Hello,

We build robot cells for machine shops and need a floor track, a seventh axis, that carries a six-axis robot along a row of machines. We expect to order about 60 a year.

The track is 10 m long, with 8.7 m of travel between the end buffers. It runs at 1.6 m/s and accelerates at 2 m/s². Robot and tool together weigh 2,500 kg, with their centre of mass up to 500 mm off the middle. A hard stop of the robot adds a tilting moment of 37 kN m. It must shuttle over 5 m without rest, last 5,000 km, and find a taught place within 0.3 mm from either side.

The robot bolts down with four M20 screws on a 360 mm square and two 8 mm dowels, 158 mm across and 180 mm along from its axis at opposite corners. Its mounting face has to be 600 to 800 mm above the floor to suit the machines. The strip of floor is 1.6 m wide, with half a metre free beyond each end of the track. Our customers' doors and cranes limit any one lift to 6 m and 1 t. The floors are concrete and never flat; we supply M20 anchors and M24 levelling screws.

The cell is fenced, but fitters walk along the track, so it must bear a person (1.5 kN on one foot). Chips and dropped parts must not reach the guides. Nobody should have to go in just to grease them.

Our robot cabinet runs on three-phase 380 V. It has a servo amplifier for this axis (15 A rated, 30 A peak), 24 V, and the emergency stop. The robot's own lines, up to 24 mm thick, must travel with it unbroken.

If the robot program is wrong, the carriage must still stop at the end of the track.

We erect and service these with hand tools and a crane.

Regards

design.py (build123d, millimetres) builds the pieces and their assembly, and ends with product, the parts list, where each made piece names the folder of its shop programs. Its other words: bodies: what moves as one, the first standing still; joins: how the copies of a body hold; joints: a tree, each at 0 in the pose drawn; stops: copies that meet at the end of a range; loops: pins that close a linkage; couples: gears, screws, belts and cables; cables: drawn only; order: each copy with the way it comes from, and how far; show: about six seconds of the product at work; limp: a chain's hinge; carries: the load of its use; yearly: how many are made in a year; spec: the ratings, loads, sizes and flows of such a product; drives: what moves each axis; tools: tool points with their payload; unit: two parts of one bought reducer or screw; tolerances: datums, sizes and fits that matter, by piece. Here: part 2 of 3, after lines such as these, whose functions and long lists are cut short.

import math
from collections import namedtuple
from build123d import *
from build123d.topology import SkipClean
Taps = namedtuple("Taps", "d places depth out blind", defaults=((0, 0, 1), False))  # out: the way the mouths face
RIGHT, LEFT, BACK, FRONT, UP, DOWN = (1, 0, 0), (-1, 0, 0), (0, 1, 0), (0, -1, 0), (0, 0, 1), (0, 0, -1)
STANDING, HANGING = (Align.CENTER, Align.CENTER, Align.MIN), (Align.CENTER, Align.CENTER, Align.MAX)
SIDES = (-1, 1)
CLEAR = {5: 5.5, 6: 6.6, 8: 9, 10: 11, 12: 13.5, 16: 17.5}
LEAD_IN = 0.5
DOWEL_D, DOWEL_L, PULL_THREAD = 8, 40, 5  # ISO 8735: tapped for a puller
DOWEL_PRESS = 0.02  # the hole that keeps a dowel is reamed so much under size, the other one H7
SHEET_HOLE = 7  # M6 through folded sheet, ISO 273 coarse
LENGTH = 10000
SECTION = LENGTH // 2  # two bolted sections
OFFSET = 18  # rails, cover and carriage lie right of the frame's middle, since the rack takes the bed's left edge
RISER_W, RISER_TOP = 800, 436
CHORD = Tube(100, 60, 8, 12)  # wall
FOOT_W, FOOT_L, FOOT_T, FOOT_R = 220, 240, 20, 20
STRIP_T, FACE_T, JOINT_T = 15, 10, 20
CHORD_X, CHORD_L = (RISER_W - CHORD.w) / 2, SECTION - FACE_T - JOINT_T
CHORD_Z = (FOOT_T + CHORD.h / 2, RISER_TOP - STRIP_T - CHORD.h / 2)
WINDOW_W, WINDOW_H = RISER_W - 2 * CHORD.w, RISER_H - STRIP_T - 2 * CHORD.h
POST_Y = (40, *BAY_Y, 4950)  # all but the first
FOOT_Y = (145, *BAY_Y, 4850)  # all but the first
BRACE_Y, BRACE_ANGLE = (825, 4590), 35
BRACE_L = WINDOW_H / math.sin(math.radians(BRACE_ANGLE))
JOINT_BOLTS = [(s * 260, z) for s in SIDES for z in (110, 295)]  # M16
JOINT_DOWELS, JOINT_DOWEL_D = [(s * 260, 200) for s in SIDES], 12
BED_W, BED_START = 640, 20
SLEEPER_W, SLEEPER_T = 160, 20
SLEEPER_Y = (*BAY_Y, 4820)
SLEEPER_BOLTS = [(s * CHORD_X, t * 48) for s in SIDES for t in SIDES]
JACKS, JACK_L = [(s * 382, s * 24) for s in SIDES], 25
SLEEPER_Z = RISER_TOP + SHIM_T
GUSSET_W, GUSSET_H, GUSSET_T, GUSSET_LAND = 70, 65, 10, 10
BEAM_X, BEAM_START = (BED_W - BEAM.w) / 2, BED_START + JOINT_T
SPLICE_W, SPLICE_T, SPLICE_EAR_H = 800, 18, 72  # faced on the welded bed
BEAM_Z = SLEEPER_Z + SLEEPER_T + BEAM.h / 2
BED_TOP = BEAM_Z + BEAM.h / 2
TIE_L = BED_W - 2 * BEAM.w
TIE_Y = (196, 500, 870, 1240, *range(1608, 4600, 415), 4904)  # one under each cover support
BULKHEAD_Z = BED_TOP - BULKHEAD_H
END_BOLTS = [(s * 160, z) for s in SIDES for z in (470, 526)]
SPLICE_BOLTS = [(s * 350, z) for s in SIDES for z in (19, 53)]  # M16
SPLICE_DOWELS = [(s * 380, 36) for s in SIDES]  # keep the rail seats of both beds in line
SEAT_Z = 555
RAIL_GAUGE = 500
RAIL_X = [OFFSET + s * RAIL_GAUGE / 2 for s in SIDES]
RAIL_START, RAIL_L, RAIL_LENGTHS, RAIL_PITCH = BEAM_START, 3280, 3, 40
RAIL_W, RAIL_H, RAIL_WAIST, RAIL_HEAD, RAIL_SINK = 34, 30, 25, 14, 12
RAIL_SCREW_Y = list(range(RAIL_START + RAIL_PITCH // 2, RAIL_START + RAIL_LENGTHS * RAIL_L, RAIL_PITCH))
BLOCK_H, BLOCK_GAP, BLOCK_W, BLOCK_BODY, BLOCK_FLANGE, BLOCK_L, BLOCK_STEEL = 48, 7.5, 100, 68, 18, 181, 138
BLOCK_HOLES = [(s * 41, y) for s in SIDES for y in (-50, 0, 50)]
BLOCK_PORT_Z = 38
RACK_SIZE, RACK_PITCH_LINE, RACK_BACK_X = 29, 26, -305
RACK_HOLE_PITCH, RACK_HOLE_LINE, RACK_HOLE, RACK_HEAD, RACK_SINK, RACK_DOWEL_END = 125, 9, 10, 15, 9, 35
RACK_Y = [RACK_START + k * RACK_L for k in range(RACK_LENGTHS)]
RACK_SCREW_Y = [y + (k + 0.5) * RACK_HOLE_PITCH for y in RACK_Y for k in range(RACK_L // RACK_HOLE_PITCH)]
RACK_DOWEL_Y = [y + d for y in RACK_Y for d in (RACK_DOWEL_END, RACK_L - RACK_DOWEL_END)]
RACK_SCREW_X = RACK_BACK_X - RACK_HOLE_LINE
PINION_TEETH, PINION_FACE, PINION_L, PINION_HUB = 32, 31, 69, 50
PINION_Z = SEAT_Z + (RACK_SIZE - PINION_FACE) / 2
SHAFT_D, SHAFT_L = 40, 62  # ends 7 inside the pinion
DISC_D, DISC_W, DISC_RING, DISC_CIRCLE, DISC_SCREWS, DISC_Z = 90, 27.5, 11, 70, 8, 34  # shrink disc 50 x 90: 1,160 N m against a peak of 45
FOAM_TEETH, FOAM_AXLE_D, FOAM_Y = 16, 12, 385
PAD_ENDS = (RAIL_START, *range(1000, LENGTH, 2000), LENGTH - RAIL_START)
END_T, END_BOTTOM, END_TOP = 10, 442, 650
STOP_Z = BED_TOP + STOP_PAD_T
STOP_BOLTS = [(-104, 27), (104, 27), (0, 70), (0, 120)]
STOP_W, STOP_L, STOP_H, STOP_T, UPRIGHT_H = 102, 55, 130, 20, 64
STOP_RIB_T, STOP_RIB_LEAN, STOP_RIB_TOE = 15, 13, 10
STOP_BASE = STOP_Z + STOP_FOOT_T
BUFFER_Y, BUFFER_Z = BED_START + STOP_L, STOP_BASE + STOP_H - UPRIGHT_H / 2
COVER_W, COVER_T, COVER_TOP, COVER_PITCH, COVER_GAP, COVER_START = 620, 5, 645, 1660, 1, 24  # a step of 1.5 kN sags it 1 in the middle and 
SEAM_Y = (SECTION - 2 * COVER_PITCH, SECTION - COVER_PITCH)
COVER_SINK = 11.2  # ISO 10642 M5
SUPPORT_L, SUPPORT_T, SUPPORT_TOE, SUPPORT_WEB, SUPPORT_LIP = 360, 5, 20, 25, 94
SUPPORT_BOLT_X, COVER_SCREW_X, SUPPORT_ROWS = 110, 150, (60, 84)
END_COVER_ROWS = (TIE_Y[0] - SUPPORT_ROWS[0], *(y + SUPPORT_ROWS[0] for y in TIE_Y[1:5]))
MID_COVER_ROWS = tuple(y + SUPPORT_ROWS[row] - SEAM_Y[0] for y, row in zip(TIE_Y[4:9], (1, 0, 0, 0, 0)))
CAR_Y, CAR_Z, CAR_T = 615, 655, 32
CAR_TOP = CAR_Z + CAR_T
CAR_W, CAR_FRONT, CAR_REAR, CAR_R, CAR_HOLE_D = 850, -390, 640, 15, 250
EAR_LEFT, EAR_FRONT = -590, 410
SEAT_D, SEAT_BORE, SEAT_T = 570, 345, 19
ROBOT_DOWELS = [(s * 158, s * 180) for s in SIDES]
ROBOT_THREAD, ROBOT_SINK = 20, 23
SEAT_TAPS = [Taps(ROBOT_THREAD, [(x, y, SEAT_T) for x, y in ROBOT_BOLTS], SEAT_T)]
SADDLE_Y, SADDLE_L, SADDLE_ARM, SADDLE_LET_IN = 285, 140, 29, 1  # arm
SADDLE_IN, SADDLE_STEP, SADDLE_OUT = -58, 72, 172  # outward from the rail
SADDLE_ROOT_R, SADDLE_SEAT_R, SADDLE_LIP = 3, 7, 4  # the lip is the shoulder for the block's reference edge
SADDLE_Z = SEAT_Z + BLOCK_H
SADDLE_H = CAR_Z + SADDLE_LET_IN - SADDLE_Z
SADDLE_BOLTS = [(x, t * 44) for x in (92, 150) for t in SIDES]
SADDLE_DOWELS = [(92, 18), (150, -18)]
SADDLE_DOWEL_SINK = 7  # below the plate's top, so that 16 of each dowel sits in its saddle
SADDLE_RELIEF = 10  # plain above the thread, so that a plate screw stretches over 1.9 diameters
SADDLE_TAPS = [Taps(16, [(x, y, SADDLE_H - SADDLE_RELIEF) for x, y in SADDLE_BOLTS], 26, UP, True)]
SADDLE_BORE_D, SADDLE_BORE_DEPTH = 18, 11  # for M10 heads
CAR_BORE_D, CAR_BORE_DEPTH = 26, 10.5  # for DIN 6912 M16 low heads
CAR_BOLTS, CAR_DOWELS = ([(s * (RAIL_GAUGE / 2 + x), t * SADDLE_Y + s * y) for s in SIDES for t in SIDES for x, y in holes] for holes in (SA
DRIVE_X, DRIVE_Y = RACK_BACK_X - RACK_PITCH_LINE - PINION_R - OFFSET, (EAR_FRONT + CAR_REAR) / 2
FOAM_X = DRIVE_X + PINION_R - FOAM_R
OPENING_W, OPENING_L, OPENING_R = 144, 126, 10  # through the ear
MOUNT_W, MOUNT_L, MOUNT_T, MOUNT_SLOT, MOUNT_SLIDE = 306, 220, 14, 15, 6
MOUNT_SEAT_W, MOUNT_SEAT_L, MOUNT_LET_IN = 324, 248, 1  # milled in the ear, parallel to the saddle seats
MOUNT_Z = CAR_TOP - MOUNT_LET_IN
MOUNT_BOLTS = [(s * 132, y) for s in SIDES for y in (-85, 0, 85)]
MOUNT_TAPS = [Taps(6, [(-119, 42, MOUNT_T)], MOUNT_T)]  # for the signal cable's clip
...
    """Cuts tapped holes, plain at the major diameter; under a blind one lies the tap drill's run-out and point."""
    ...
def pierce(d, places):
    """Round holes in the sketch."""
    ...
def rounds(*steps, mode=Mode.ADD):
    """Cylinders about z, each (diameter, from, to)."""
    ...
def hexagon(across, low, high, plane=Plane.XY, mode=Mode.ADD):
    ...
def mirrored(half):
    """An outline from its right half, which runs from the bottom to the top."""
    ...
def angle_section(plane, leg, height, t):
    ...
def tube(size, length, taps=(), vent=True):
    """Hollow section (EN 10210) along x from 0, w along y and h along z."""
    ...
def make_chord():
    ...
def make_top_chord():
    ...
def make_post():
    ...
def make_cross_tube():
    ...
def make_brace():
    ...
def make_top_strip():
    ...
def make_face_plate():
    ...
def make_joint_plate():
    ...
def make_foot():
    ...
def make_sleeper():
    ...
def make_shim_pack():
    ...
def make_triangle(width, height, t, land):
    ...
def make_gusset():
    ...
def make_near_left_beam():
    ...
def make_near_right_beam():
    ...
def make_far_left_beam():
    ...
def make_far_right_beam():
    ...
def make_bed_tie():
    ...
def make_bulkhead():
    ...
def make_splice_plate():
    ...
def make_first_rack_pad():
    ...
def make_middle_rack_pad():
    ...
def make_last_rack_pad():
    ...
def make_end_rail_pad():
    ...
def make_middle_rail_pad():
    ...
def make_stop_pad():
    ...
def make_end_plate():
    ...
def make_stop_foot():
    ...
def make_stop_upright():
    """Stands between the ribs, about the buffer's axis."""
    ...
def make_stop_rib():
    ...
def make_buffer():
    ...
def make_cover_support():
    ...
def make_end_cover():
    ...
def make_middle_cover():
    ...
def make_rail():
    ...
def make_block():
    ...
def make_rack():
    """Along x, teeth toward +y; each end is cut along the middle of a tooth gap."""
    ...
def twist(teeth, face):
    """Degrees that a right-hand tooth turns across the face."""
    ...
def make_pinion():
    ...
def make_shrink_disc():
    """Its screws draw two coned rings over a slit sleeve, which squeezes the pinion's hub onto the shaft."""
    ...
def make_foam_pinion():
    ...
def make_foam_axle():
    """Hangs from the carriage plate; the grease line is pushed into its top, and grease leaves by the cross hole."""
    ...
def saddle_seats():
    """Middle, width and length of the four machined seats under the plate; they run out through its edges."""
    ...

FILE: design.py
def make_carriage_plate():
    half = CAR_W / 2
    seats, seat_w, seat_l = saddle_seats()
    with BuildPart() as plate:
        with BuildSketch() as outline:
            Polygon((-half, CAR_FRONT), (half, CAR_FRONT), (half, CAR_REAR), (EAR_LEFT, CAR_REAR), (EAR_LEFT, EAR_FRONT), (-half, EAR_FRONT), align=None)
            fillet(outline.vertices(), CAR_R)
            Circle(CAR_HOLE_D / 2, mode=Mode.SUBTRACT)
            with Locations((round(DRIVE_X), DRIVE_Y)):
                RectangleRounded(OPENING_W, OPENING_L, OPENING_R, mode=Mode.SUBTRACT)
            pierce(HOSE_HOLE_D, [(s * HOSE_X, t * HOSE_Y) for s in SIDES for t in SIDES])
            pierce(DOWEL_D, CAR_DOWELS + ROBOT_DOWELS)
        extrude(amount=CAR_T)
        with BuildSketch(), Locations(seats):
            RectangleRounded(seat_w, seat_l, SADDLE_SEAT_R)
        extrude(amount=SADDLE_LET_IN, mode=Mode.SUBTRACT)
        with BuildSketch(Plane.XY.offset(CAR_T)), Locations((round(DRIVE_X), DRIVE_Y)):
            RectangleRounded(MOUNT_SEAT_W, MOUNT_SEAT_L, SADDLE_SEAT_R)
        extrude(amount=-MOUNT_LET_IN, mode=Mode.SUBTRACT)
        with Locations([(x, y, CAR_T) for x, y in CAR_BOLTS]):
            CounterBoreHole(CLEAR[16] / 2, CAR_BORE_D / 2, CAR_BORE_DEPTH)
        tap(CAR_TAPS)
    return plate.part


def make_robot_seat():
    with BuildPart() as seat:
        with BuildSketch():
            Circle(SEAT_D / 2)
            Circle(SEAT_BORE / 2, mode=Mode.SUBTRACT)
            pierce(DOWEL_D, ROBOT_DOWELS)
        extrude(amount=SEAT_T)
        with Locations(SEAT_TAPS[0].places):
            CounterSinkHole(ROBOT_THREAD / 2, ROBOT_SINK / 2, counter_sink_angle=90)
    return seat.part


def make_saddle():
    """Reaches from under the carriage plate down past the cover's edge, and inward onto its guide block."""
    with BuildPart() as saddle:
        with BuildSketch(Plane.XZ) as section:
            underside = [(SADDLE_IN, 0), (BLOCK_W / 2, 0), (BLOCK_W / 2, -SADDLE_LIP), (SADDLE_OUT, -SADDLE_LIP)]
            Polygon(*underside, (SADDLE_OUT, SADDLE_H), (SADDLE_STEP, SADDLE_H), (SADDLE_STEP, SADDLE_ARM), (SADDLE_IN, SADDLE_ARM), align=None)
            fillet(section.vertices().sort_by_distance((SADDLE_STEP, SADDLE_ARM, 0))[0], SADDLE_ROOT_R)
        extrude(amount=SADDLE_L / 2, both=True)
        with Locations([(x, y, SADDLE_ARM) for x, y in BLOCK_HOLES]):
            CounterBoreHole(CLEAR[10] / 2, SADDLE_BORE_D / 2, SADDLE_BORE_DEPTH)
        with Locations(SADDLE_DOWELS):
            Hole((DOWEL_D - DOWEL_PRESS) / 2)
        with Locations(SADDLE_BOLTS):
            rounds((CLEAR[16], SADDLE_H - SADDLE_RELIEF, SADDLE_H), mode=Mode.SUBTRACT)
        tap(SADDLE_TAPS)
    return saddle.part


def make_reducer_plate():
    with BuildPart() as plate:
        with BuildSketch():
            RectangleRounded(MOUNT_W, MOUNT_L, 5)
            with Locations(MOUNT_BOLTS):
                SlotCenterToCenter(MOUNT_SLIDE, MOUNT_SLOT, mode=Mode.SUBTRACT)
            pierce(CLEAR[12], FLANGE_BOLTS)
        extrude(amount=MOUNT_T)
        with Locations((0, 0, MOUNT_T)):
            CounterSinkHole(PILOT_D / 2, PILOT_D / 2 + 2 * LEAD_IN, counter_sink_angle=90)
        tap(MOUNT_TAPS)
    return plate.part


def make_adjuster_block():
    with BuildPart() as block:
        Box(ADJUSTER_W, ADJUSTER_L, ADJUSTER_H, align=STANDING)
        with GridLocations(1, 2 * ADJUSTER_BOLT_Y, 1, 2):
            Hole(CLEAR[8] / 2)
        tap(ADJUSTER_TAPS)
    return block.part


def make_pinion_guard():
    """Front and side of the guard; the origin is under the ear's front left corner."""
    t = GUARD_T
    with BuildPart() as guard:
        extrude(angle_section(Plane((-t, -t, 0), RIGHT, UP), GUARD_FRONT_L + t, GUARD_SPAN + FLOOR_T + t, t), GUARD_H, dir=UP)
        with Locations((GUARD_FRONT_L, 0, GUARD_H)):
            Box(GUARD_NOTCH, t, GUARD_NOTCH, align=Align.MAX, mode=Mode.SUBTRACT)
        with Locations(at(GUARD_FRONT_SCREW, 0, GUARD_SCREW_Z, BACK), *[at(0, y, GUARD_SCREW_Z, RIGHT) for y in GUARD_SIDE_SCREWS]):
            Hole(SHEET_HOLE / 2, t)
    return guard.part


def make_guard_floor():
    """Floor and rear wall of the guard, which slide off along the track."""
    with BuildPart() as floor:
        extrude(angle_section(Plane.YZ, FLOOR_L, GUARD_H, FLOOR_T), FLOOR_W / 2, both=True)
        with Locations([at(s * FLOOR_SCREW_PITCH / 2, 0, GUARD_SCREW_Z, FRONT) for s in SIDES]):
            Hole(SHEET_HOLE / 2)
    return floor.part


# ---------------------------------------------------------------- reducer and motor, bought


def make_reducer_housing():
    foot, body, waist, top = REDUCER_STEPS
    with BuildPart() as housing:
        rounds((REDUCER_D, foot, body))
        chamfer(housing.edges().filter_by(GeomType.CIRCLE), 5)
        with Locations([(0, 0, z) for z in REDUCER_SEAMS]):  # seams of the ring gear
            Torus(REDUCER_D / 2, 1, mode=Mode.SUBTRACT)
        rounds((PILOT_D - 0.04, -PILOT_L, 0), (REDUCER_FOOT_D, 0, foot), (REDUCER_WAIST_D, body, waist))
        with BuildSketch(Plane.XY.offset(waist)) as adapter:
            Rectangle(ADAPTER, ADAPTER)
            chamfer(adapter.vertices(), 6)
        extrude(amount=top - waist)
        rounds((BEARING_D, -PILOT_L, foot + 2), (RING_D, foot + 2, HUB_Z), (HUB_BEARING_D, HUB_Z, waist), (100, waist, top), (MOTOR_PILOT_D, top - 6, top), mode=Mode.SUBTRACT)
        with Locations(at(*CLAMP_SEAT, BACK)):  # way to the clamp screw
            rounds((15, 0, ADAPTER / 2), mode=Mode.SUBTRACT)
        tap(REDUCER_TAPS)
    return housing.part


def make_reducer_output():
    with BuildPart() as carrier:
        rounds((SHAFT_D, SHOULDER_Z - SHAFT_L, SHOULDER_Z), (JOURNAL_D, SHOULDER_Z, PLANET_Z - 15), (110, PLANET_Z - 15, PLANET_Z - 0.5))
        chamfer(carrier.edges().group_by(Axis.Z)[0], 2 * LEAD_IN)
        with PolarLocations(PLANET_ORBIT, 3):
            rounds((PLANET_PIN_D, PLANET_Z - 1, PLANET_Z + PLANET_W))
    return carrier.part


def make_reducer_input():
    """Sun gear, journal and the hub that clamps the motor's shaft."""
    top = REDUCER_STEPS[-1]
    with BuildPart() as sun:
        rounds((SUN_D, PLANET_Z, HUB_Z), (HUB_JOURNAL_D, HUB_Z, top - 40), (CLAMP_D, top - 40, top - 12))
        rounds((MOTOR_SHAFT_D, top - MOTOR_SHAFT_L - 2, top), mode=Mode.SUBTRACT)
        with Locations((0, 0, top - 40)):
            Box(CLAMP_D, CLAMP_SLIT, 40, align=(Align.MIN, Align.CENTER, Align.MIN), mode=Mode.SUBTRACT)
        with Locations(at(*CLAMP_SEAT, BACK)):
            rounds((CLEAR[8], -CLAMP_SEAT[1], 0), (14, 0, CLAMP_D / 2), mode=Mode.SUBTRACT)
        tap(CLAMP_TAPS)
    return sun.part


def make_ring(bore, outside, width):
    # washers, and the planets, bearings and seals inside reducer and motor
    with BuildPart() as ring:
        rounds((outside, 0, width))
        Hole(bore / 2)
    return ring.part


def make_motor_stator():
    with BuildPart() as stator:
        with BuildSketch():
            RectangleRounded(FLANGE, FLANGE, 10)
            pierce(CLEAR[10], MOTOR_BOLTS)
        extrude(amount=FLANGE_T)
        with BuildSketch(Plane.XY.offset(FLANGE_T)):
            Rectangle(FLANGE, FLANGE)
            with GridLocations(FLANGE, FLANGE, 2, 2):  # flutes over the flange screws
                RectangleRounded(48, 48, 10, mode=Mode.SUBTRACT)
        extrude(amount=MOTOR_L - FLANGE_T)
        rounds((MOTOR_PILOT_D - 0.04, -5, 0))
        with Locations(at(0, FLANGE / 2, POWER_PLUG[2] + PLUG_L - 14, BACK)):
            Box(28, 28, POWER_PLUG[1] - FLANGE / 2, align=STANDING)
        with Locations(POWER_PLUG):  # angled M23 plug for power and brake
            rounds((27, 0, PLUG_L - 1))
        rounds((ROTOR_JOURNAL_D + 0.1, -5, MOTOR_L), (ROTOR_D + 1.6, 28, 32 + ROTOR_L), mode=Mode.SUBTRACT)
        rounds(*[(ROTOR_BEARING_D, z, z + ROTOR_BEARING_W) for z in ROTOR_BEARING_Z], mode=Mode.SUBTRACT)
    return stator.part


def make_motor_rotor():
    with BuildPart() as rotor:
        rounds((MOTOR_SHAFT_D, -MOTOR_SHAFT_L, -5), (ROTOR_JOURNAL_D, -5, MOTOR_L + BRAKE_L - 1), (ROTOR_D, 30, 30 + ROTOR_L), (9, MOTOR_L, MOTOR_L + BRAKE_L + 20))
    return rotor.part


def make_motor_brake():
    with BuildPart() as brake:
        rounds((BRAKE_D, 0, BRAKE_L))
        chamfer(brake.edges().group_by(Axis.Z)[-1], 3)
        Hole(ROTOR_JOURNAL_D / 2 + 0.05)
    return brake.part


def make_motor_encoder():
    x, y, z = ENCODER_PLUG
    with BuildPart() as encoder:
        rounds((ENCODER_D, 0, ENCODER_L))
        fillet(encoder.edges().group_by(Axis.Z)[-1], 6)
        with Locations(at(x, 0, 17, BACK)):
            Box(22, 22, y, align=STANDING)
        with Locations(ENCODER_PLUG):
            rounds((21, 0, 27 - z))
        rounds((9.1, 0, 21), mode=Mode.SUBTRACT)
    return encoder.part


# ---------------------------------------------------------------- chain arm, tray and chain


def make_arm_foot():
    with BuildPart() as foot:
        with BuildSketch() as outline:
            Polygon(*ARM_FOOT, align=None)
            fillet(outline.vertices(), 5)
            pierce(CLEAR[10], ARM_BOLTS)
        extrude(amount=ARM_FOOT_T)
    return foot.part


def make_arm_post():
    return tube(ARM_TUBE, ARM_POST_L)


def make_arm_plate():
    with BuildPart() as plate:
        with BuildSketch() as outline:
            with Locations((ARM_TUBE.h / 2, 0)):
                Rectangle(ARM_L, ARM_TUBE.w, align=(Align.MAX, Align.CENTER))
            fillet(outline.vertices().group_by(Axis.X)[0], ARM_TUBE.r)
        extrude(amount=ARM_T)
        fillet(plate.edges().group_by(Axis.X)[-1].sort_by(Axis.Z)[-1], ARM_EDGE_R)
        tap(ARM_TAPS)
    return plate.part


def make_arm_rib():
    return make_triangle(ARM_RIB_W, ARM_RIB_H, KNEE_T, KNEE_LAND)


def make_arm_knee():
    with BuildPart() as knee:
        with BuildSketch():
            with BuildLine():
                Polyline((KNEE_LAND, KNEE_H), (0, KNEE_H), (0, 0), (KNEE_W, 0), (KNEE_W, KNEE_LAND))
                RadiusArc((KNEE_W, KNEE_LAND), (KNEE_LAND, KNEE_H), KNEE_R)
            make_face()
        extrude(amount=KNEE_T, dir=UP)
    return knee.part


def make_outrigger():
    return tube(OUTRIGGER, OUTRIGGER_L, OUTRIGGER_TAPS, vent=False)


def make_outrigger_flange():
    with BuildPart() as flange:
        with BuildSketch():
            RectangleRounded(LUG_W, LUG_H, 5)
            pierce(CLEAR[8], [(s * LUG_PITCH / 2, 0) for s in SIDES])
        extrude(amount=LUG_T)
    return flange.part


def make_tray_angle():
    with BuildPart() as angle:
        extrude(angle_section(Plane.YZ, TRAY_LEG, TRAY_H, TRAY_T), (TRAY_L - TRAY_GAP) / 2, both=True)
        with Locations(TRAY_HOLES):
            Hole(SHEET_HOLE / 2)
        with Locations([at(x, 0, z, FRONT) for x, z in TRAY_WALL_HOLES]):
            Hole(SHEET_HOLE / 2)
    return angle.part


def make_chain_link(dividers=0):
    """Pins at the origin, eyes one pitch toward -y. The square ends butt without play in a straight run, which they carry, the slanted ones when it is folded."""
    h, end = LINK_H / 2, LINK_PITCH / 2
    slant = h * math.tan(math.radians(LINK_FOLD / 2))
    with BuildPart() as link:
        with BuildSketch(Plane.YZ.offset(LAP_X)), Locations((-LINK_PITCH / 2, 0)):
            Polygon(*mirrored([(end, -h), (end, 0), (end - slant, h)]), align=None)
        extrude(amount=LINK_WALL / 2, both=True)
        for y, out in ((0, LEFT), (-LINK_PITCH, RIGHT)):
            with Locations(at(LAP_X, y, 0, out)):
                rounds((2 * LAP_R, 0, LINK_WALL / 2))
                rounds((2 * (LAP_R + LINK_PLAY), -LINK_WALL / 2, LINK_PLAY), mode=Mode.SUBTRACT)
        with Locations(at(LAP_X, 0, 0, RIGHT)):
            rounds((LINK_PIN_D, -LINK_PLAY, LINK_PIN_L))
        with Locations(at(LAP_X, -LINK_PITCH, 0, RIGHT)):
            rounds((LINK_PIN_D + LINK_PLAY, 0, LINK_PIN_L + LINK_PLAY), mode=Mode.SUBTRACT)
        with Locations([(0, -LINK_PITCH / 2, s * CROSSBAR_Z) for s in SIDES]):
            Box(LINK_W / 2 - LINK_WALL, CROSSBAR_W, CROSSBAR_T, align=(Align.MIN, Align.CENTER, Align.CENTER))
        mirror(about=Plane.YZ)
        if dividers:
            with Locations((0, -LINK_PITCH / 2)), GridLocations(DIVIDER_PITCH, 1, dividers, 1):
                Box(DIVIDER_T, CROSSBAR_W, 2 * CROSSBAR_Z)
    return link.part


def make_divider_link():
    return make_chain_link(3)


def make_chain_bracket(side, moving):
    """Steel angle at a chain end, about the end pin: the moving pair has pins, the fixed pair eyes."""
    drop, screws = (MOVING_PIN[1] - ARM_TOP, MOVING_SCREWS) if moving else (LINK_H / 2, FIXED_SCREWS)
    inner = LAP_X - LINK_PLAY - CHEEK_T if moving else LAP_X + LINK_PLAY
    start, end, toe = screws[0] - 14, screws[1] + 14, CHAIN_SCREW_X - 12
    with BuildPart() as bracket:
        with BuildSketch(Plane.YZ.offset(inner)):
            Circle(LAP_R)
            Polygon((0, -LAP_R + 2), (start, -drop), (end, -drop), (end, 16 - drop), (0, LAP_R - 2), align=None)
        extrude(amount=CHEEK_T)
        with BuildSketch(Plane.XY.offset(-drop)):
            with Locations((toe, start)):
                Rectangle(inner - toe, end - start, align=Align.MIN)
            pierce(SHEET_HOLE, [(CHAIN_SCREW_X, y) for y in screws])
        extrude(amount=CHEEK_T)
        with Locations(at(inner, 0, 0, RIGHT)):
            if moving:
                rounds((LINK_PIN_D, 0, LAP_X + LINK_PIN_L - inner))
            else:
                Hole((LINK_PIN_D + LINK_PLAY) / 2)
        if side < 0:
            mirror(about=Plane.YZ, mode=Mode.REPLACE)
    return bracket.part


def make_strain_relief():
    with BuildPart() as block:
        Box(RELIEF_FOOT_W, RELIEF_T, RELIEF_H, align=STANDING)
        with Locations((0, 0, RELIEF_H)):
            Box(RELIEF_W, RELIEF_T, RELIEF_H - RELIEF_FOOT_H, align=HANGING)
        with Locations((0, 0, RELIEF_EAR)), GridLocations(RELIEF_PITCH, 1, 2, 1):
            Box(RELIEF_T, RELIEF_T, RELIEF_H, align=STANDING, mode=Mode.SUBTRACT)
            Hole(CLEAR[6] / 2)
        for d, x in zip(CABLE_D + ROBOT_LINE_D, LANES + ROBOT_LANES):
            with Locations(at(x, 0, MOVING_PIN[1] - ARM_TOP, BACK)):
                Hole(d / 2)
    return block.part


def make_socket_plate():
    with BuildPart() as plate:
        extrude(angle_section(Plane((0, SOCKET_PLATE_L / 2, 0), FRONT, LEFT), SOCKET_PLATE_L, SOCKET_PLATE_H, SOCKET_PLATE_T), SOCKET_WALL_W / 2, both=True)
        with Locations((0, -SOCKET_PLATE_L / 2)):
            Box(SOCKET_PLATE_W, SOCKET_BASE_L, SOCKET_PLATE_T, align=(Align.CENTER, Align.MIN, Align.MIN))
        with Locations(SOCKET_PLATE_HOLES):
            Hole(SHEET_HOLE / 2)
        with Locations([at(x, SOCKET_PLATE_L / 2, SOCKET_Z, BACK) for x in SOCKET_X]):
            Hole(SOCKET_HOLE / 2, SOCKET_PLATE_T)
    return plate.part


def make_socket(coupling, key_angle):
    with BuildPart() as socket:
        rounds((18, -SOCKET_BACK, 0), (SOCKET_THREAD, -12, 0), (coupling, 0, 26))  # cable gland, panel thread and coupling
        hexagon(26, 0, 5)
        rounds((coupling - 4, 10, 26), mode=Mode.SUBTRACT)
        with Locations(Rot(Z=key_angle) * Pos(0, coupling / 2 - 2, 10)):  # coding key
            Box(2, 3, 14, align=STANDING)
    return socket.part


def make_p_clip(d):
    """The screw is at the origin, the loop on its -x side."""
    reach = d / 2 + CLIP_REACH
    with BuildPart() as clip:
        with BuildSketch(Plane.XZ):
            with Locations((-reach, 0)):
                Rectangle(reach + 7, CLIP_T, align=Align.MIN)
            with Locations((-reach, d / 2 + CLIP_RISE)):
                Circle(d / 2 + CLIP_T)
                Circle(d / 2, mode=Mode.SUBTRACT)
        extrude(amount=CLIP_W / 2, both=True)
        Hole(CLEAR[6] / 2)
    return clip.part


def make_earth_lug():
    """Crimped lug for an M6 screw; the lead leaves along +x."""
    with BuildPart() as lug:
        with BuildSketch():
            Circle(6)
            Rectangle(15, 5, align=(Align.MIN, Align.CENTER))
            pierce(6.4, [(0, 0)])
        extrude(amount=EARTH_LUG_T)
        with Locations(at(*EARTH_MOUTH, LEFT)):
            rounds((6.7, 0, 13.5))
            rounds((CABLE_D[-1], 0, 10), mode=Mode.SUBTRACT)
    return lug.part


# ---------------------------------------------------------------- limit switches


def make_switch_bracket():
    """Drawn upside down: z = 0 lies against the carriage plate's underside."""
    with BuildPart() as bracket:
        extrude(angle_section(Plane.YZ, HANGER_LEG, HANGER_H, HANGER_T), HANGER_W / 2, both=True)
        with Locations(HANGER_BOLTS):
            Hole(SHEET_HOLE / 2)
        with Locations([at(y - HANGER_Y, 0, CAR_Z - z, FRONT) for y, z in SWITCHES]):
            Hole(SWITCH_HOLE / 2)
    return bracket.part


def make_limit_switch():
    with BuildPart() as switch:
        rounds((SWITCH_D, 0, SWITCH_L - 10), (SWITCH_D - 2, 0, SWITCH_L))
    return switch.part


def make_limit_flag():
    """The long, low track trips the slow-down switch, the tab at its end a limit switch."""
    arch, track, tab = (z - BEAM_Z for z in (SLOW_Z - FLAG_TRACK / 2, SLOW_Z + FLAG_TRACK / 2, LIMIT_Z + FLAG_TRACK / 2))
    with BuildPart() as flag:
        with BuildSketch() as outline:
            Polygon((-FLAG_W, -FLAG_EDGE), (FLAG_L, -FLAG_EDGE), (FLAG_L, track), (0, track), (0, tab), (-FLAG_W, tab), align=None)
            with Locations((FLAG_ARCH[0], -FLAG_EDGE)):
                Rectangle(FLAG_ARCH[1] - FLAG_ARCH[0], FLAG_EDGE + arch, align=Align.MIN, mode=Mode.SUBTRACT)
            fillet(outline.vertices(), FLAG_T / 2)
            with Locations([(x, 0) for x in FLAG_SCREWS]):
                SlotOverall(FLAG_SLOT, CLEAR[8], mode=Mode.SUBTRACT)
        extrude(amount=FLAG_T)
    return flag.part


# ---------------------------------------------------------------- lubricator


def make_pump_bracket():
    with BuildPart() as bracket:
        extrude(angle_section(Plane.YZ, LUBE_FOOT, LUBE_H, LUBE_T), LUBE_W / 2, both=True)
        fillet(bracket.edges().filter_by(Axis.Y).group_by(Axis.Z)[-1], LUBE_R)
        with Locations(LUBE_BOLTS):
            Hole(CLEAR[8] / 2)
        for d, places in ((8, PUMP_BOLTS), (6, BOX_BOLTS)):
            with Locations([at(x, 0, z, FRONT) for x, z in places]):
                Hole(CLEAR[d] / 2)
        tap(LUBE_TAPS)
    return bracket.part


def make_pump():
    with BuildPart() as pump:
        with BuildSketch():
            RectangleRounded(PUMP_W, PUMP_W + 4, 8, align=(Align.CENTER, Align.MIN))
        extrude(amount=PUMP_H)
        with BuildSketch(Plane.YZ), Locations((60, PUMP_H - 8)):  # motor cover
            RectangleRounded(80, 84, 10)
        extrude(amount=-158)
        with Locations(TANK_PLACE):  # room for the reservoir
            Box(PUMP_W + 4, PUMP_W + 4, TANK_H, align=STANDING, mode=Mode.SUBTRACT)
        with Locations(at(0, OUTLET_Y, OUTLET_Z - PUMP_Z, LEFT)):
            rounds((46, 0, -OUTLET_X))
        tap(PUMP_TAPS)
    return pump.part


def make_pump_element():
    with BuildPart() as element:
        hexagon(34, 0, 18)
        rounds((OUTLET_THREAD, -22, 0), (28, 18, 32), (18, 32, 42))
        with Locations(at(0, 0, NIPPLE_Z, LEFT)):
            rounds((12, 0, NIPPLE_L))
            rounds((HOSE_D, 0, NIPPLE_L), mode=Mode.SUBTRACT)
    return element.part


def make_reservoir():
    with BuildPart() as tank:
        rounds((PUMP_W, 0, TANK_H))
        fillet(tank.edges().group_by(Axis.Z)[-1], 6)
        rounds((TANK_THREAD, -14, 0), (76, TANK_H, TANK_H + 10))
        rounds((TANK_THREAD - 10, -14, 4), (PUMP_W - 8, 4, TANK_H - 4), mode=Mode.SUBTRACT)
    return tank.part

def make_distributor():
    with BuildPart() as bar:
        Box(MANIFOLD_L, MANIFOLD_T, MANIFOLD_SIZE)
        with Locations(at(0, 0, 0, RIGHT)):  # main gallery
            Hole(GALLERY_D / 2)
        with Locations([at(s * MANIFOLD_PITCH / 2, 0, -GALLERY_DROP, FRONT) for s in SIDES]):
            Hole(CLEAR[5] / 2)
        tap(MANIFOLD_TAPS)
    return bar.part


def make_metering_valve():
    with BuildPart() as valve:
        rounds((10, -8, 0), (9, 0, VALVE_L + 8))
        hexagon(13, 0, VALVE_L)
        Hole(GALLERY_D / 2)
    return valve.part


def make_elbow():
    """M6 stud down; the hose leaves along +x."""
    with BuildPart() as elbow:
        rounds((6, -6, 0))
        Box(11, 11, ELBOW_RISE + 6, align=STANDING)
        hexagon(10, 0, ELBOW_REACH, Plane(at(0, 0, ELBOW_RISE, RIGHT)))
        rounds((GALLERY_D, -6, ELBOW_RISE), mode=Mode.SUBTRACT)
        with Locations(at(0, 0, ELBOW_RISE, RIGHT)):
            rounds((HOSE_D, -3, ELBOW_REACH), mode=Mode.SUBTRACT)
    return elbow.part


def make_gauge_tee():
    gauge = GAUGE_X - TEE_X
    with BuildPart() as tee:
        Box(TEE_L, MANIFOLD_T, MANIFOLD_SIZE)
        with Locations((gauge, 0)):
            Box(16, 16, MANIFOLD_SIZE)
        for low, high in ((gauge - 20, gauge + 16), (-TEE_L / 2 - 12, TEE_INLET)):
            hexagon(12, low, high, Plane.YZ)
        with Locations(at(0, 0, 0, RIGHT)):
            rounds((8, gauge, 0))
            rounds((GALLERY_D, gauge, TEE_INLET), (HOSE_D, TEE_INLET - 12, TEE_INLET), mode=Mode.SUBTRACT)  # the left end is plugged
        with Locations([at(s * TEE_PITCH / 2, 0, -GALLERY_DROP, FRONT) for s in SIDES]):
            Hole(CLEAR[5] / 2)
        tap(TEE_TAPS)
    return tee.part


def make_gauge():
    dial = Plane(at(0, -DIAL_Y, GAUGE_RISE, FRONT))
    with BuildPart() as gauge:
        with Locations(at(0, 0, GAUGE_RISE, FRONT)):
            rounds((GAUGE_D - 2, -9, 12), (GAUGE_D, 12, 18))
            rounds((GAUGE_D - 5, DIAL_Y, 18), mode=Mode.SUBTRACT)
        Box(12, 12, GAUGE_RISE / 2, align=STANDING)
        rounds((10, -8, 0))
        with BuildSketch(dial), PolarLocations(GAUGE_D * 0.37, 11, -45, 270, endpoint=True):  # ticks
            Rectangle(4, 0.8)
        extrude(amount=-0.5, mode=Mode.SUBTRACT)
        with BuildSketch(dial), Locations(Rot(Z=135)):  # pointer, at zero
            Polygon((-1.5, -7), (1.5, -7), (0.3, 17), (-0.3, 17), align=None)
        extrude(amount=1.5)
    return gauge.part


def make_pressure_switch():
    with BuildPart() as switch:
        rounds((10, -8, 0), (18.5, 20, PRESSURE_SWITCH_L - 12), (16, 20, PRESSURE_SWITCH_L))
        hexagon(19, 0, 20)
    return switch.part


def make_junction_box():
    with BuildPart() as box:
        Box(BOX_W, BOX_T, BOX_H, align=(Align.CENTER, Align.MIN, Align.CENTER))
        fillet(box.edges().filter_by(Axis.Y), 5)
        with Locations([at(0, BOX_T, z, BACK) for z in BOX_PORTS]):  # M12 sockets
            rounds((14, 0, BOX_PORT_L))
        tap(BOX_TAPS)
    return box.part


# ---------------------------------------------------------------- standard parts

CAP_HEAD = {5: (8.5, 4), 6: (10, 5), 8: (13, 6), 10: (16, 8), 12: (18, 10), 16: (24, 14)}  # ISO 4762: head, key
HEX_HEAD = {6: (10, 4), 8: (13, 5.3)}  # ISO 4017: across flats, height
WASHER = {6: (6.4, 11, 0.7), 12: (13, 24, 2.5), 16: (17, 30, 3)}  # the first DIN 6798 A, the others ISO 7089


def make_cap_screw(d, length, low_head=None):
    (head, key), height = CAP_HEAD[d], low_head or d
    with BuildPart() as screw:
        rounds((d, -length, 0), (head, 0, height))
        chamfer(screw.edges().group_by(Axis.Z)[-1], d / 10)
        hexagon(key, 0.45 * height, height, mode=Mode.SUBTRACT)
    return screw.part


def make_jack_screw():
    """ISO 4026 M12."""
    with BuildPart() as screw:
        rounds((12, -JACK_L, 0))
        chamfer(screw.edges().group_by(Axis.Z)[0], 0.6)
        hexagon(6, -9, 0, mode=Mode.SUBTRACT)
    return screw.part


def make_hex_screw(d, length):
    across, height = HEX_HEAD[d]
    with BuildPart() as screw:
        rounds((d, -length, 0))
        hexagon(across, 0, height)
    return screw.part


def make_button_screw(length):
    """ISO 7380 M6."""
    with BuildPart() as screw:
        rounds((6, -length, 0), (10.5, 0, 3.3))
        fillet(screw.edges().group_by(Axis.Z)[-1], 2.8)
        hexagon(4, 1.2, 3.3, mode=Mode.SUBTRACT)
    return screw.part


def make_cover_screw():
    """ISO 10642 M5 x 10."""
    with BuildPart() as screw:
        rounds((5, -10, 0))
        Cone(2.5, COVER_SINK / 2, COVER_SINK / 2 - 2.5, align=HANGING)
        hexagon(3, -2.2, 0, mode=Mode.SUBTRACT)
    return screw.part


def make_nut(d, across, height):
    with BuildPart() as nut:
        hexagon(across, 0, height)
        Hole(d / 2)
    return nut.part


def make_dowel(d, length, thread=None):
    with BuildPart() as pin:
        rounds((d, 0, length))
        chamfer(pin.edges().filter_by(GeomType.CIRCLE), d / 10)
        if thread:
            tap([Taps(thread, [(0, 0, length)], 2 * thread)])
    return pin.part


# ---------------------------------------------------------------- where the pieces go

FAR = Location((0, LENGTH, 0), (0, 0, 180))  # the far section is the near one turned round
CAR = Location((OFFSET, CAR_Y, 0))
DRIVE = CAR * Pos(DRIVE_X, DRIVE_Y)
LUBE = CAR * Pos(LUBE_X, LUBE_Y, CAR_TOP)
ARM = CAR * Pos(ARM_X, ARM_Y)


def both(places):
    return [end * place for end in (Location(), FAR) for place in places]


def on_rails(places):
    return [Pos(OFFSET, 0) * place for place in both(places)]


def placed(piece, places):
    return [place * piece for place in places]


def meshing(teeth, face):
    """Turns a wheel so that a gap faces the rack at half its height."""
    return Rot(Z=180 / teeth - twist(teeth, face) / 2)


def chain_pins(headings):
    pins = [FIXED_PIN]
    for turn in map(math.radians, headings):
        pins.append((pins[-1][0] - LINK_PITCH * math.cos(turn), pins[-1][1] + LINK_PITCH * math.sin(turn)))
    return pins


def chain_headings(travel):
    """Each link's heading with the carriage at travel: 0 in the tray, even steps round the loop, 180 in the upper run."""
    lying, step = LINKS / 2, 22
    for _ in range(40):
        headings = [min(max((k - lying) * step, 0), 180) for k in range(LINKS)]
        y, z = chain_pins(headings)[-1]
        lying += (y - MOVING_PIN[0] - travel) / (2 * LINK_PITCH)
        step *= (z - FIXED_PIN[1]) / (MOVING_PIN[1] - FIXED_PIN[1])
    return headings


def chain_folds(travel):
    headings = chain_headings(travel)
    return [b - a for a, b in zip([0, *headings], headings)]


HEADINGS, FOLDS = chain_headings(0), chain_folds(0)
PINS = chain_pins(HEADINGS)
LINK_PLACES = [Location((CHAIN_X, *pin), (-turn, 0, 0)) for pin, turn in zip(PINS, HEADINGS)]
CORNERS = [(s, t) for s in SIDES for t in SIDES]
SLEEPER_SEATS = both([at(x, y + dy, SLEEPER_Z + SLEEPER_T) for y in SLEEPER_Y for x, dy in SLEEPER_BOLTS])
BUFFER_SEATS = both([at(0, BUFFER_Y - STOP_T, BUFFER_Z, FRONT)])
JOINTS = [(FOOT_T, JOINT_T, JOINT_BOLTS, JOINT_DOWELS), (BULKHEAD_Z, SPLICE_T, SPLICE_BOLTS, SPLICE_DOWELS)]  # of the riser and of the bed
END_SEATS = both([at(x, BED_START - END_T, z, FRONT) for x, z in END_BOLTS])
MOUNT_SEATS = [CAR * at(round(DRIVE_X) + x, DRIVE_Y + y, REDUCER_Z) for x, y in MOUNT_BOLTS]
SUPPORT_PLACES = on_rails([at(0, y, BED_TOP, UP, RIGHT if k else LEFT) for k, y in enumerate(TIE_Y)])
COVER_SCREW_Y = [*END_COVER_ROWS, *[seam + y for seam in SEAM_Y for y in MID_COVER_ROWS]]
TRAY_BOLTS = [(x, y) for y in (*[FIXED_PIN[0] + dy for dy in FIXED_SCREWS], SOCKET_PLATE_Y) for x in TRAY_SCREW_X]
SOCKET_PLATE = Pos(CHAIN_X, SOCKET_PLATE_Y, TRAY_Z + TRAY_T)
SOCKETS = [SOCKET_PLATE * at(x, SOCKET_PLATE_L / 2, SOCKET_Z, BACK) for x in SOCKET_X]
SWITCH_X = FLAG_X + FLAG_T + SWITCH_GAP - OFFSET
OUTPUT = DRIVE * Pos(Z=REDUCER_Z) * meshing(PINION_TEETH, PINION_FACE)
MOTOR = DRIVE * Location((0, 0, MOTOR_Z), 90)  # its plugs face left
PUMP = LUBE * Pos(PUMP_X, LUBE_T, PUMP_Z)
PIPE_Y = -MANIFOLD_T / 2
REAR_CLIPS = [CAR * at(x, CAR_REAR, CAR_Z + z, BACK, tab) for x, z, tab in zip(REAR_CLIP_X, REAR_CLIP_Z, (DOWN, UP))]
MOUNT_CLIP = DRIVE * Pos(Z=MOUNT_Z) * Location(MOUNT_TAPS[0].places[0], 180)
GUARD = CAR * Pos(EAR_LEFT, EAR_FRONT, GUARD_Z)
FLOOR = CAR * at(FLOOR_X, CAR_REAR + FLOOR_T, GUARD_Z, UP, LEFT)
GUARD_SEATS = [
    GUARD * at(GUARD_FRONT_SCREW, -GUARD_T, GUARD_SCREW_Z, FRONT), *[GUARD * at(-GUARD_T, y, GUARD_SCREW_Z, LEFT) for y in GUARD_SIDE_SCREWS],
    *[FLOOR * at(s * FLOOR_SCREW_PITCH / 2, 0, GUARD_SCREW_Z, FRONT) for s in SIDES],
]
SIDE_CLIPS = [CAR * at(-CAR_W / 2, y, CAR_Z + EDGE_Z, LEFT, UP) for y in BUNDLE_CLIP_Y]
TOP_CLIPS = [CAR * Location((x, y, CAR_TOP), turn) for x, y, turn in HOSE_CLIPS]
EARTH_LUGS = [at(-BED_W / 2, EARTH_BED_Y, BEAM_Z, LEFT, BACK), CAR * at(-CAR_W / 2, EARTH_CAR_Y, CAR_Z + EDGE_Z, LEFT, FRONT)]

if __name__ == "__main__":
    m6x12, m8x20, m8x30, m10x35 = make_cap_screw(6, 12), make_cap_screw(8, 20), make_cap_screw(8, 30), make_cap_screw(10, 35)
    m12x35, m16x40, button, m6_nut = make_cap_screw(12, 35), make_cap_screw(16, 40), make_button_screw(16), make_nut(6, 10, 5.2)
    washer, m16_washer, dowel, elbow = make_ring(*WASHER[12]), make_ring(*WASHER[16]), make_dowel(DOWEL_D, DOWEL_L, PULL_THREAD), make_elbow()
    over_washer = {d: Pos(Z=size[2]) for d, size in WASHER.items()}
    assembly = Compound(children=[
        *placed(make_chord(), both([at(s * CHORD_X, FACE_T, CHORD_Z[0], UP, BACK) for s in SIDES])),  # Chord
        *placed(make_top_chord(), both([at(s * CHORD_X, FACE_T, CHORD_Z[1], UP, BACK) for s in SIDES])),  # Top chord
        *placed(make_cross_tube(), both([at(-WINDOW_W / 2, y, z) for z in CHORD_Z for y in POST_Y])),  # Cross tube
        *placed(make_post(), both([at(s * CHORD_X, y, FOOT_T + CHORD.h, (0, -s, 0), UP) for s in SIDES for y in POST_Y])),  # Post
        *placed(make_brace(), both([at(s * CHORD_X, y, sum(CHORD_Z) / 2, UP, (0, t, 0)) * Rot(Y=-BRACE_ANGLE) * Pos(-BRACE_L / 2, 0) for s in SIDES for t, y in zip(SIDES, BRACE_Y)])),  # Brace
        *placed(make_foot(), both([at(s * (WINDOW_W + FOOT_W) / 2, y, 0, UP, (s, 0, 0)) for s in SIDES for y in FOOT_Y])),  # Foot
        *placed(make_top_strip(), both([at(s * CHORD_X, FACE_T, RISER_TOP - STRIP_T, UP, BACK) for s in SIDES])),  # Top strip
        *placed(make_face_plate(), both([at(0, FACE_T, FOOT_T, FRONT)])),  # Face plate
        *placed(make_joint_plate(), both([at(0, SECTION, FOOT_T, FRONT)])),  # Joint plate
        *placed(make_dowel(JOINT_DOWEL_D, 2 * JOINT_T), [at(x, SECTION - JOINT_T, base + z, BACK) for base, _, _, dowels in JOINTS for x, z in dowels]),  # Joint dowel
        *placed(make_cap_screw(16, 60), [at(x, SECTION - t, base + z, FRONT) for base, t, bolts, _ in JOINTS for x, z in bolts]),  # Joint bolt
        *placed(make_nut(16, 24, 14.8), [at(x, SECTION + t, base + z, BACK) for base, t, bolts, _ in JOINTS for x, z in bolts]),  # Joint nut
        *placed(make_shim_pack(), both([at(s * CHORD_X, y, RISER_TOP, UP, (s, 0, 0)) for y in SLEEPER_Y for s in SIDES])),  # Shim pack
        *placed(make_sleeper(), both([at(0, y, SLEEPER_Z) for y in SLEEPER_Y])),  # Sleeper
        *placed(make_jack_screw(), both([at(x, y + dy, RISER_TOP + JACK_L) for y in SLEEPER_Y for x, dy in JACKS])),  # Jack screw
        *placed(washer, SLEEPER_SEATS),  # Sleeper washer
        *placed(make_cap_screw(12, 45), [seat * over_washer[12] for seat in SLEEPER_SEATS]),  # Sleeper screw
        at(-BEAM_X, BEAM_START, BEAM_Z, UP, BACK) * make_near_left_beam(),  # Near left beam-1
        at(BEAM_X, BEAM_START, BEAM_Z, UP, BACK) * make_near_right_beam(),  # Near right beam-1
        at(-BEAM_X, LENGTH - BEAM_START, BEAM_Z, UP, FRONT) * make_far_left_beam(),  # Far left beam-1
        at(BEAM_X, LENGTH - BEAM_START, BEAM_Z, UP, FRONT) * make_far_right_beam(),  # Far right beam-1
        *placed(make_gusset(), both([at(s * BED_W / 2, y + s * GUSSET_T / 2, SLEEPER_Z + SLEEPER_T, (0, -s, 0), (s, 0, 0)) for s in SIDES for y in SLEEPER_Y])),  # Gusset
        *placed(make_bed_tie(), [at(-TIE_L / 2, place.position.Y, BED_TOP - CHORD.h / 2) for place in SUPPORT_PLACES]),  # Bed tie
        *placed(make_bulkhead(), both([at(0, BEAM_START, BULKHEAD_Z, FRONT)])),  # Bulkhead
        *placed(make_splice_plate(), both([at(0, SECTION, BULKHEAD_Z, FRONT)])),  # Splice plate
        at(0, PAD_ENDS[0], BED_TOP, UP, BACK) * make_first_rack_pad(),  # First rack pad-1
        *placed(make_middle_rack_pad(), [at(0, y, BED_TOP, UP, BACK) for y in PAD_ENDS[1:-2]]),  # Middle rack pad
        at(0, PAD_ENDS[-2], BED_TOP, UP, BACK) * make_last_rack_pad(),  # Last rack pad-1
        *placed(make_end_rail_pad(), [at(0, y, BED_TOP, UP, BACK) for y in (PAD_ENDS[0], PAD_ENDS[-2])]),  # End rail pad
        *placed(make_middle_rail_pad(), [at(0, y, BED_TOP, UP, BACK) for y in PAD_ENDS[1:-2]]),  # Middle rail pad
        *placed(make_stop_pad(), both([at(0, BED_START, BED_TOP)])),  # Stop pad
        *placed(make_rail(), [at(x, RAIL_START + (k + 0.5) * RAIL_L, SEAT_Z) for k in range(RAIL_LENGTHS) for x in RAIL_X]),  # Profile rail
        *placed(m8x30, [at(x, y, SEAT_Z + RAIL_H - RAIL_SINK) for y in RAIL_SCREW_Y for x in RAIL_X]),  # Rail screw
        *placed(make_rack(), [at(RACK_BACK_X, y, SEAT_Z, UP, BACK) for y in RACK_Y]),  # Rack
        *placed(m8x30, [at(RACK_SCREW_X, y, SEAT_Z + RACK_SIZE - RACK_SINK) for y in RACK_SCREW_Y]),  # Rack screw
        *placed(dowel, [at(RACK_SCREW_X, y, SEAT_Z + RACK_SIZE - DOWEL_L) for y in RACK_DOWEL_Y]),  # Rack dowel
        *placed(make_cover_support(), SUPPORT_PLACES),  # Cover support
        *placed(m8x20, [place * Pos(s * SUPPORT_BOLT_X, 0, SUPPORT_T) for place in SUPPORT_PLACES for s in SIDES]),  # Support screw
        *placed(make_end_cover(), on_rails([at(0, 0, COVER_TOP - COVER_T, UP, BACK)])),  # End cover
        *placed(make_middle_cover(), on_rails([at(0, y, COVER_TOP - COVER_T, UP, BACK) for y in SEAM_Y])),  # Middle cover
        *placed(make_cover_screw(), on_rails([at(s * COVER_SCREW_X, y, COVER_TOP) for y in COVER_SCREW_Y for s in SIDES])),  # Cover screw
        *placed(make_stop_foot(), both([at(0, BED_START, STOP_Z)])),  # Stop foot
        *placed(make_stop_upright(), both([at(0, BUFFER_Y, BUFFER_Z, FRONT)])),  # Stop upright
        *placed(make_stop_rib(), both([at(x, BED_START, STOP_BASE, RIGHT) for x in (-STOP_W / 2, STOP_W / 2 - STOP_RIB_T)])),  # Stop rib
        *placed(make_buffer(), both([at(0, BUFFER_Y, BUFFER_Z, BACK)])),  # Buffer
        *placed(m16_washer, BUFFER_SEATS),  # Stop washer
        *placed(m16x40, [seat * over_washer[16] for seat in BUFFER_SEATS]),  # Buffer screw
        *placed(m16x40, both([at(x, BED_START + y, STOP_BASE) for x, y in STOP_BOLTS])),  # Stop screw
        *placed(make_end_plate(), both([at(0, BED_START, END_BOTTOM, FRONT)])),  # End plate
        *placed(m16_washer, END_SEATS),  # End plate washer
        *placed(make_cap_screw(16, 30), [seat * over_washer[16] for seat in END_SEATS]),  # End plate screw
        *placed(make_ring(FLAG_SHIM_BORE, FLAG_SHIM_D, FLAG_SHIM_T), [at(BED_W / 2, y, BEAM_Z, RIGHT) for y in BEAM_HOLE_Y[1]]),  # Flag shim
        *placed(make_limit_flag(), [at(FLAG_X, FLAG_Y[0], BEAM_Z, RIGHT), at(FLAG_X + FLAG_T, FLAG_Y[1], BEAM_Z, LEFT, FRONT)]),  # Limit flag
        *placed(m8x20, [at(FLAG_X + FLAG_T, y, BEAM_Z, RIGHT) for y in BEAM_HOLE_Y[1]]),  # Flag screw
        *placed(make_outrigger(), [at(OUTRIGGER_X, y, BEAM_Z, UP, LEFT) for y in OUTRIGGER_Y]),  # Outrigger
        *placed(make_outrigger_flange(), [at(OUTRIGGER_X, y, BEAM_Z, RIGHT) for y in OUTRIGGER_Y]),  # Outrigger flange
        *placed(m8x20, [at(OUTRIGGER_X, y, BEAM_Z, LEFT) for y in BEAM_HOLE_Y[-1]]),  # Outrigger screw
        *placed(make_tray_angle(), [at(x, TRAY_START + (k + 0.5) * TRAY_L, TRAY_Z, UP, (0, s, 0)) for k in range(2) for s, x in zip(SIDES, TRAY_X)]),  # Tray angle
        *placed(make_button_screw(12), [at(x, y, TRAY_Z + TRAY_T) for y in OUTRIGGER_Y for x in TRAY_SCREW_X]),  # Tray screw
        Location((CHAIN_X, *FIXED_PIN)) * make_chain_bracket(-1, False),  # Left fixed chain bracket-1
        Location((CHAIN_X, *FIXED_PIN)) * make_chain_bracket(1, False),  # Right fixed chain bracket-1
        SOCKET_PLATE * make_socket_plate(),  # Socket plate-1
        *placed(button, [at(x, y, TRAY_Z + TRAY_T + CHEEK_T) for x, y in TRAY_BOLTS]),  # Tray bolt
        *placed(m6_nut, [at(x, y, TRAY_Z, DOWN) for x, y in TRAY_BOLTS]),  # Tray nut
        SOCKETS[0] * make_socket(23, 0),  # Power socket-1
        SOCKETS[1] * make_socket(23, 80),  # Encoder socket-1
        SOCKETS[2] * make_socket(16, 0),  # Signal socket-1
        *placed(make_nut(SOCKET_THREAD, 24, 4), [place * Pos(Z=-SOCKET_PLATE_T - 4) for place in SOCKETS]),  # Socket nut
        *placed(make_strain_relief(), [SOCKET_PLATE * Pos(0, RELIEF_Y, SOCKET_PLATE_T), ARM * Pos(ARM_CHAIN_X, 0, ARM_TOP)]),  # Strain relief
        *placed(button, [SOCKET_PLATE * Pos(x, y, SOCKET_PLATE_T + RELIEF_EAR) for x, y in SOCKET_PLATE_HOLES[2:]]),  # Relief bolt
        *placed(m6_nut, [SOCKET_PLATE * at(x, y, 0, DOWN) for x, y in SOCKET_PLATE_HOLES[2:]]),  # Relief nut
        *placed(m6x12, [ARM * Pos(x, y, ARM_TOP + RELIEF_EAR) for x, y in ARM_RELIEF_BOLTS]),  # Relief screw, thread lock
        *placed(make_earth_lug(), EARTH_LUGS),  # Earth lug
        *placed(make_ring(*WASHER[6]), [lug * Pos(Z=EARTH_LUG_T) for lug in EARTH_LUGS]),  # Toothed lock washer
        *placed(m6x12, [lug * Pos(Z=EARTH_LUG_T) * over_washer[6] for lug in EARTH_LUGS]),  # Earth screw
        *placed(make_chain_link(), LINK_PLACES[::2]),  # Chain link
        *placed(make_divider_link(), LINK_PLACES[1::2]),  # Chain link with dividers
        *placed(make_block(), [CAR * at(s * RAIL_GAUGE / 2, t * SADDLE_Y, SEAT_Z, UP, (-t, 0, 0)) for s, t in CORNERS]),  # Guide block
        *placed(elbow, [CAR * at(s * RAIL_GAUGE / 2, t * (SADDLE_Y - BLOCK_L / 2), SEAT_Z + BLOCK_PORT_Z, (0, -t, 0), (s, 0, 0)) for s, t in CORNERS]),  # Grease elbow
        *placed(make_saddle(), [CAR * at(s * RAIL_GAUGE / 2, t * SADDLE_Y, SADDLE_Z, UP, (s, 0, 0)) for s, t in CORNERS]),  # Saddle
        *placed(m10x35, [CAR * at(s * RAIL_GAUGE / 2 + x, t * SADDLE_Y + y, SADDLE_Z + SADDLE_ARM - SADDLE_BORE_DEPTH) for s, t in CORNERS for x, y in BLOCK_HOLES]),  # Saddle screw, thread lock
        *placed(dowel, [CAR * at(x, y, CAR_TOP - SADDLE_DOWEL_SINK - DOWEL_L) for x, y in CAR_DOWELS]),  # Saddle dowel
        CAR * Pos(Z=CAR_Z) * make_carriage_plate(),  # Carriage plate-1
        CAR * Pos(Z=CAR_TOP) * make_robot_seat(),  # Robot seat-1
        *placed(make_cap_screw(16, 50, low_head=10), [CAR * at(x, y, CAR_TOP - CAR_BORE_DEPTH) for x, y in CAR_BOLTS]),  # Plate screw, thread lock
        DRIVE * Pos(Z=MOUNT_Z) * make_reducer_plate(),  # Reducer plate-1
        *placed(washer, MOUNT_SEATS),  # Slot washer
        *placed(m12x35, [seat * over_washer[12] for seat in MOUNT_SEATS]),  # Slot screw
        DRIVE * Pos(Z=REDUCER_Z) * make_reducer_housing(),  # Reducer housing-1
        *placed(make_ring(JOURNAL_D + 0.05, BEARING_D, BEARING_W), [DRIVE * Pos(Z=REDUCER_Z + z) for z in BEARING_Z]),  # Reducer output bearing
        DRIVE * Pos(Z=REDUCER_Z + HUB_Z) * make_ring(HUB_JOURNAL_D + 0.05, HUB_BEARING_D, HUB_BEARING_W),  # Reducer input bearing-1
        DRIVE * Pos(Z=REDUCER_Z - PILOT_L) * make_ring(JOURNAL_D, BEARING_D, SEAL_W),  # Reducer lip seal-1
        OUTPUT * make_reducer_output(),  # Reducer output-1
        *placed(make_ring(PLANET_PIN_D, (RING_D - SUN_D) / 2 - 0.2, PLANET_W), [OUTPUT * Pos(Z=PLANET_Z) * place for place in PolarLocations(PLANET_ORBIT, 3)]),  # Reducer planet
        DRIVE * Pos(Z=REDUCER_Z) * make_reducer_input(),  # Reducer input-1
        DRIVE * Pos(Z=REDUCER_Z) * at(*CLAMP_SEAT, BACK) * m8x20,  # Clamp screw-1
        *placed(m12x35, [DRIVE * at(x, y, MOUNT_Z, DOWN) for x, y in FLANGE_BOLTS]),  # Reducer screw
        OUTPUT * Pos(Z=PINION_Z - REDUCER_Z) * make_pinion(),  # Pinion-1
        OUTPUT * Pos(Z=PINION_Z + DISC_Z - REDUCER_Z) * make_shrink_disc(),  # Shrink disc-1
        MOTOR * make_motor_stator(),  # Servo motor stator-1
        MOTOR * make_motor_rotor(),  # Servo motor rotor-1
        *placed(make_ring(ROTOR_JOURNAL_D + 0.05, ROTOR_BEARING_D, ROTOR_BEARING_W), [MOTOR * Pos(Z=z) for z in ROTOR_BEARING_Z]),  # Motor bearing
        MOTOR * Pos(Z=MOTOR_L) * make_motor_brake(),  # Motor brake-1
        MOTOR * Pos(Z=MOTOR_L + BRAKE_L) * make_motor_encoder(),  # Motor encoder-1
        *placed(m10x35, [MOTOR * at(x, y, FLANGE_T) for x, y in MOTOR_BOLTS]),  # Motor screw
        CAR * Pos(ADJUSTER_X, DRIVE_Y, CAR_TOP) * make_adjuster_block(),  # Backlash adjuster-1
        *placed(m8x30, [CAR * at(ADJUSTER_X, DRIVE_Y + t * ADJUSTER_BOLT_Y, CAR_TOP + ADJUSTER_H) for t in SIDES]),  # Adjuster screw
        *placed(make_hex_screw(8, PUSH_L), [DRIVE * at(-MOUNT_W / 2 - PUSH_L, t * PUSH_Y, CAR_TOP + PUSH_Z, LEFT) for t in SIDES]),  # Push screw
        *placed(make_nut(8, 13, 6.8), [CAR * at(ADJUSTER_X - ADJUSTER_W / 2, DRIVE_Y + t * PUSH_Y, CAR_TOP + PUSH_Z, LEFT) for t in SIDES]),  # Lock nut
        CAR * Pos(FOAM_X, FOAM_Y, CAR_Z) * make_foam_axle(),  # Lubricating axle-1
        CAR * Pos(FOAM_X, FOAM_Y, SEAT_Z) * meshing(FOAM_TEETH, RACK_SIZE) * make_foam_pinion(),  # Lubricating pinion-1
        GUARD * make_pinion_guard(),  # Pinion guard-1
        FLOOR * make_guard_floor(),  # Guard floor-1
        *placed(m6x12, GUARD_SEATS),  # Guard screw, thread lock
        CAR * at(HANGER_X, HANGER_Y, CAR_Z, DOWN, BACK) * make_switch_bracket(),  # Switch bracket-1
        *placed(m6x12, [CAR * at(HANGER_X + out, HANGER_Y + y, CAR_Z - HANGER_T, DOWN) for y, out in HANGER_BOLTS]),  # Switch bracket screw, thread lock

        *placed(make_limit_switch(), [CAR * at(SWITCH_X, y, LIMIT_Z, RIGHT) for y in SWITCH_Y]),  # Limit switch
        CAR * at(SWITCH_X, HANGER_Y, SLOW_Z, RIGHT) * make_limit_switch(),  # Slow-down switch-1
        *placed(make_nut(SWITCH_D, 18, 6), [CAR * at(x, y, z, out) for x, out in ((HANGER_X, LEFT), (HANGER_X + HANGER_T, RIGHT)) for y, z in SWITCHES]),  # Switch nut
        ARM * Pos(Z=CAR_TOP) * make_arm_foot(),  # Arm foot-1
        ARM * at(0, 0, CAR_TOP + ARM_FOOT_T, LEFT, UP) * make_arm_post(),  # Arm post-1
        ARM * Pos(Z=ARM_TOP - ARM_T) * make_arm_plate(),  # Arm plate-1
        *placed(make_arm_knee(), [ARM * at(-ARM_TUBE.h / 2, t * KNEE_Y + KNEE_T / 2, ARM_TOP - ARM_T, FRONT, LEFT) for t in SIDES]),  # Arm gusset
        ARM * at(ARM_TUBE.h / 2, KNEE_T / 2 - KNEE_Y, CAR_TOP + ARM_FOOT_T, FRONT) * make_arm_rib(),  # Arm rib-1
        *placed(make_cap_screw(10, 25), [ARM * at(x, y, CAR_TOP + ARM_FOOT_T) for x, y in ARM_BOLTS]),  # Arm screw
        Location((CHAIN_X, *MOVING_PIN)) * make_chain_bracket(-1, True),  # Left moving chain bracket-1
        Location((CHAIN_X, *MOVING_PIN)) * make_chain_bracket(1, True),  # Right moving chain bracket-1
        *placed(m6x12, [ARM * at(x, y, ARM_TOP + CHEEK_T) for x, y in ARM_CHAIN_BOLTS]),  # Chain screw, thread lock
        *placed(make_p_clip(BUNDLE_D), SIDE_CLIPS),  # Bundle clip
        *placed(make_p_clip(CABLE_D[2]), [MOUNT_CLIP, REAR_CLIPS[0]]),  # Cable clip
        REAR_CLIPS[1] * make_p_clip(TRIPLE_D),  # Lead clip-1
        *placed(make_p_clip(TWIN_D), TOP_CLIPS[:2]),  # Twin clip
        *placed(make_p_clip(HOSE_D), TOP_CLIPS[2:]),  # Hose clip
        *placed(m6x12, [clip * Pos(Z=CLIP_T) for clip in [*TOP_CLIPS, MOUNT_CLIP, *SIDE_CLIPS, *REAR_CLIPS]]),  # Clip screw, thread lock
        LUBE * make_pump_bracket(),  # Pump bracket-1
        *placed(m8x20, [LUBE * at(x, y, LUBE_T) for x, y in LUBE_BOLTS]),  # Pump bracket screw, thread lock
        PUMP * make_pump(),  # Grease pump-1
        PUMP * Pos(TANK_PLACE) * make_reservoir(),  # Reservoir-1
        PUMP * at(*OUTLET_PLACE, LEFT) * make_pump_element(),  # Pump outlet-1
        *placed(m8x20, [LUBE * at(x, 0, z, FRONT) for x, z in PUMP_BOLTS]),  # Pump screw, thread lock
        LUBE * Pos(BOX_X, LUBE_T, BOX_Z) * make_junction_box(),  # Junction box-1
        *placed(button, [LUBE * at(x, 0, z, FRONT) for x, z in BOX_BOLTS]),  # Box screw
        LUBE * Pos(MANIFOLD_X, PIPE_Y, MANIFOLD_Z) * make_distributor(),  # Distributor-1
        *placed(make_metering_valve(), [LUBE * at(x, PIPE_Y, MANIFOLD_Z - MANIFOLD_SIZE / 2, DOWN) for x in VALVE_X]),  # Metering valve
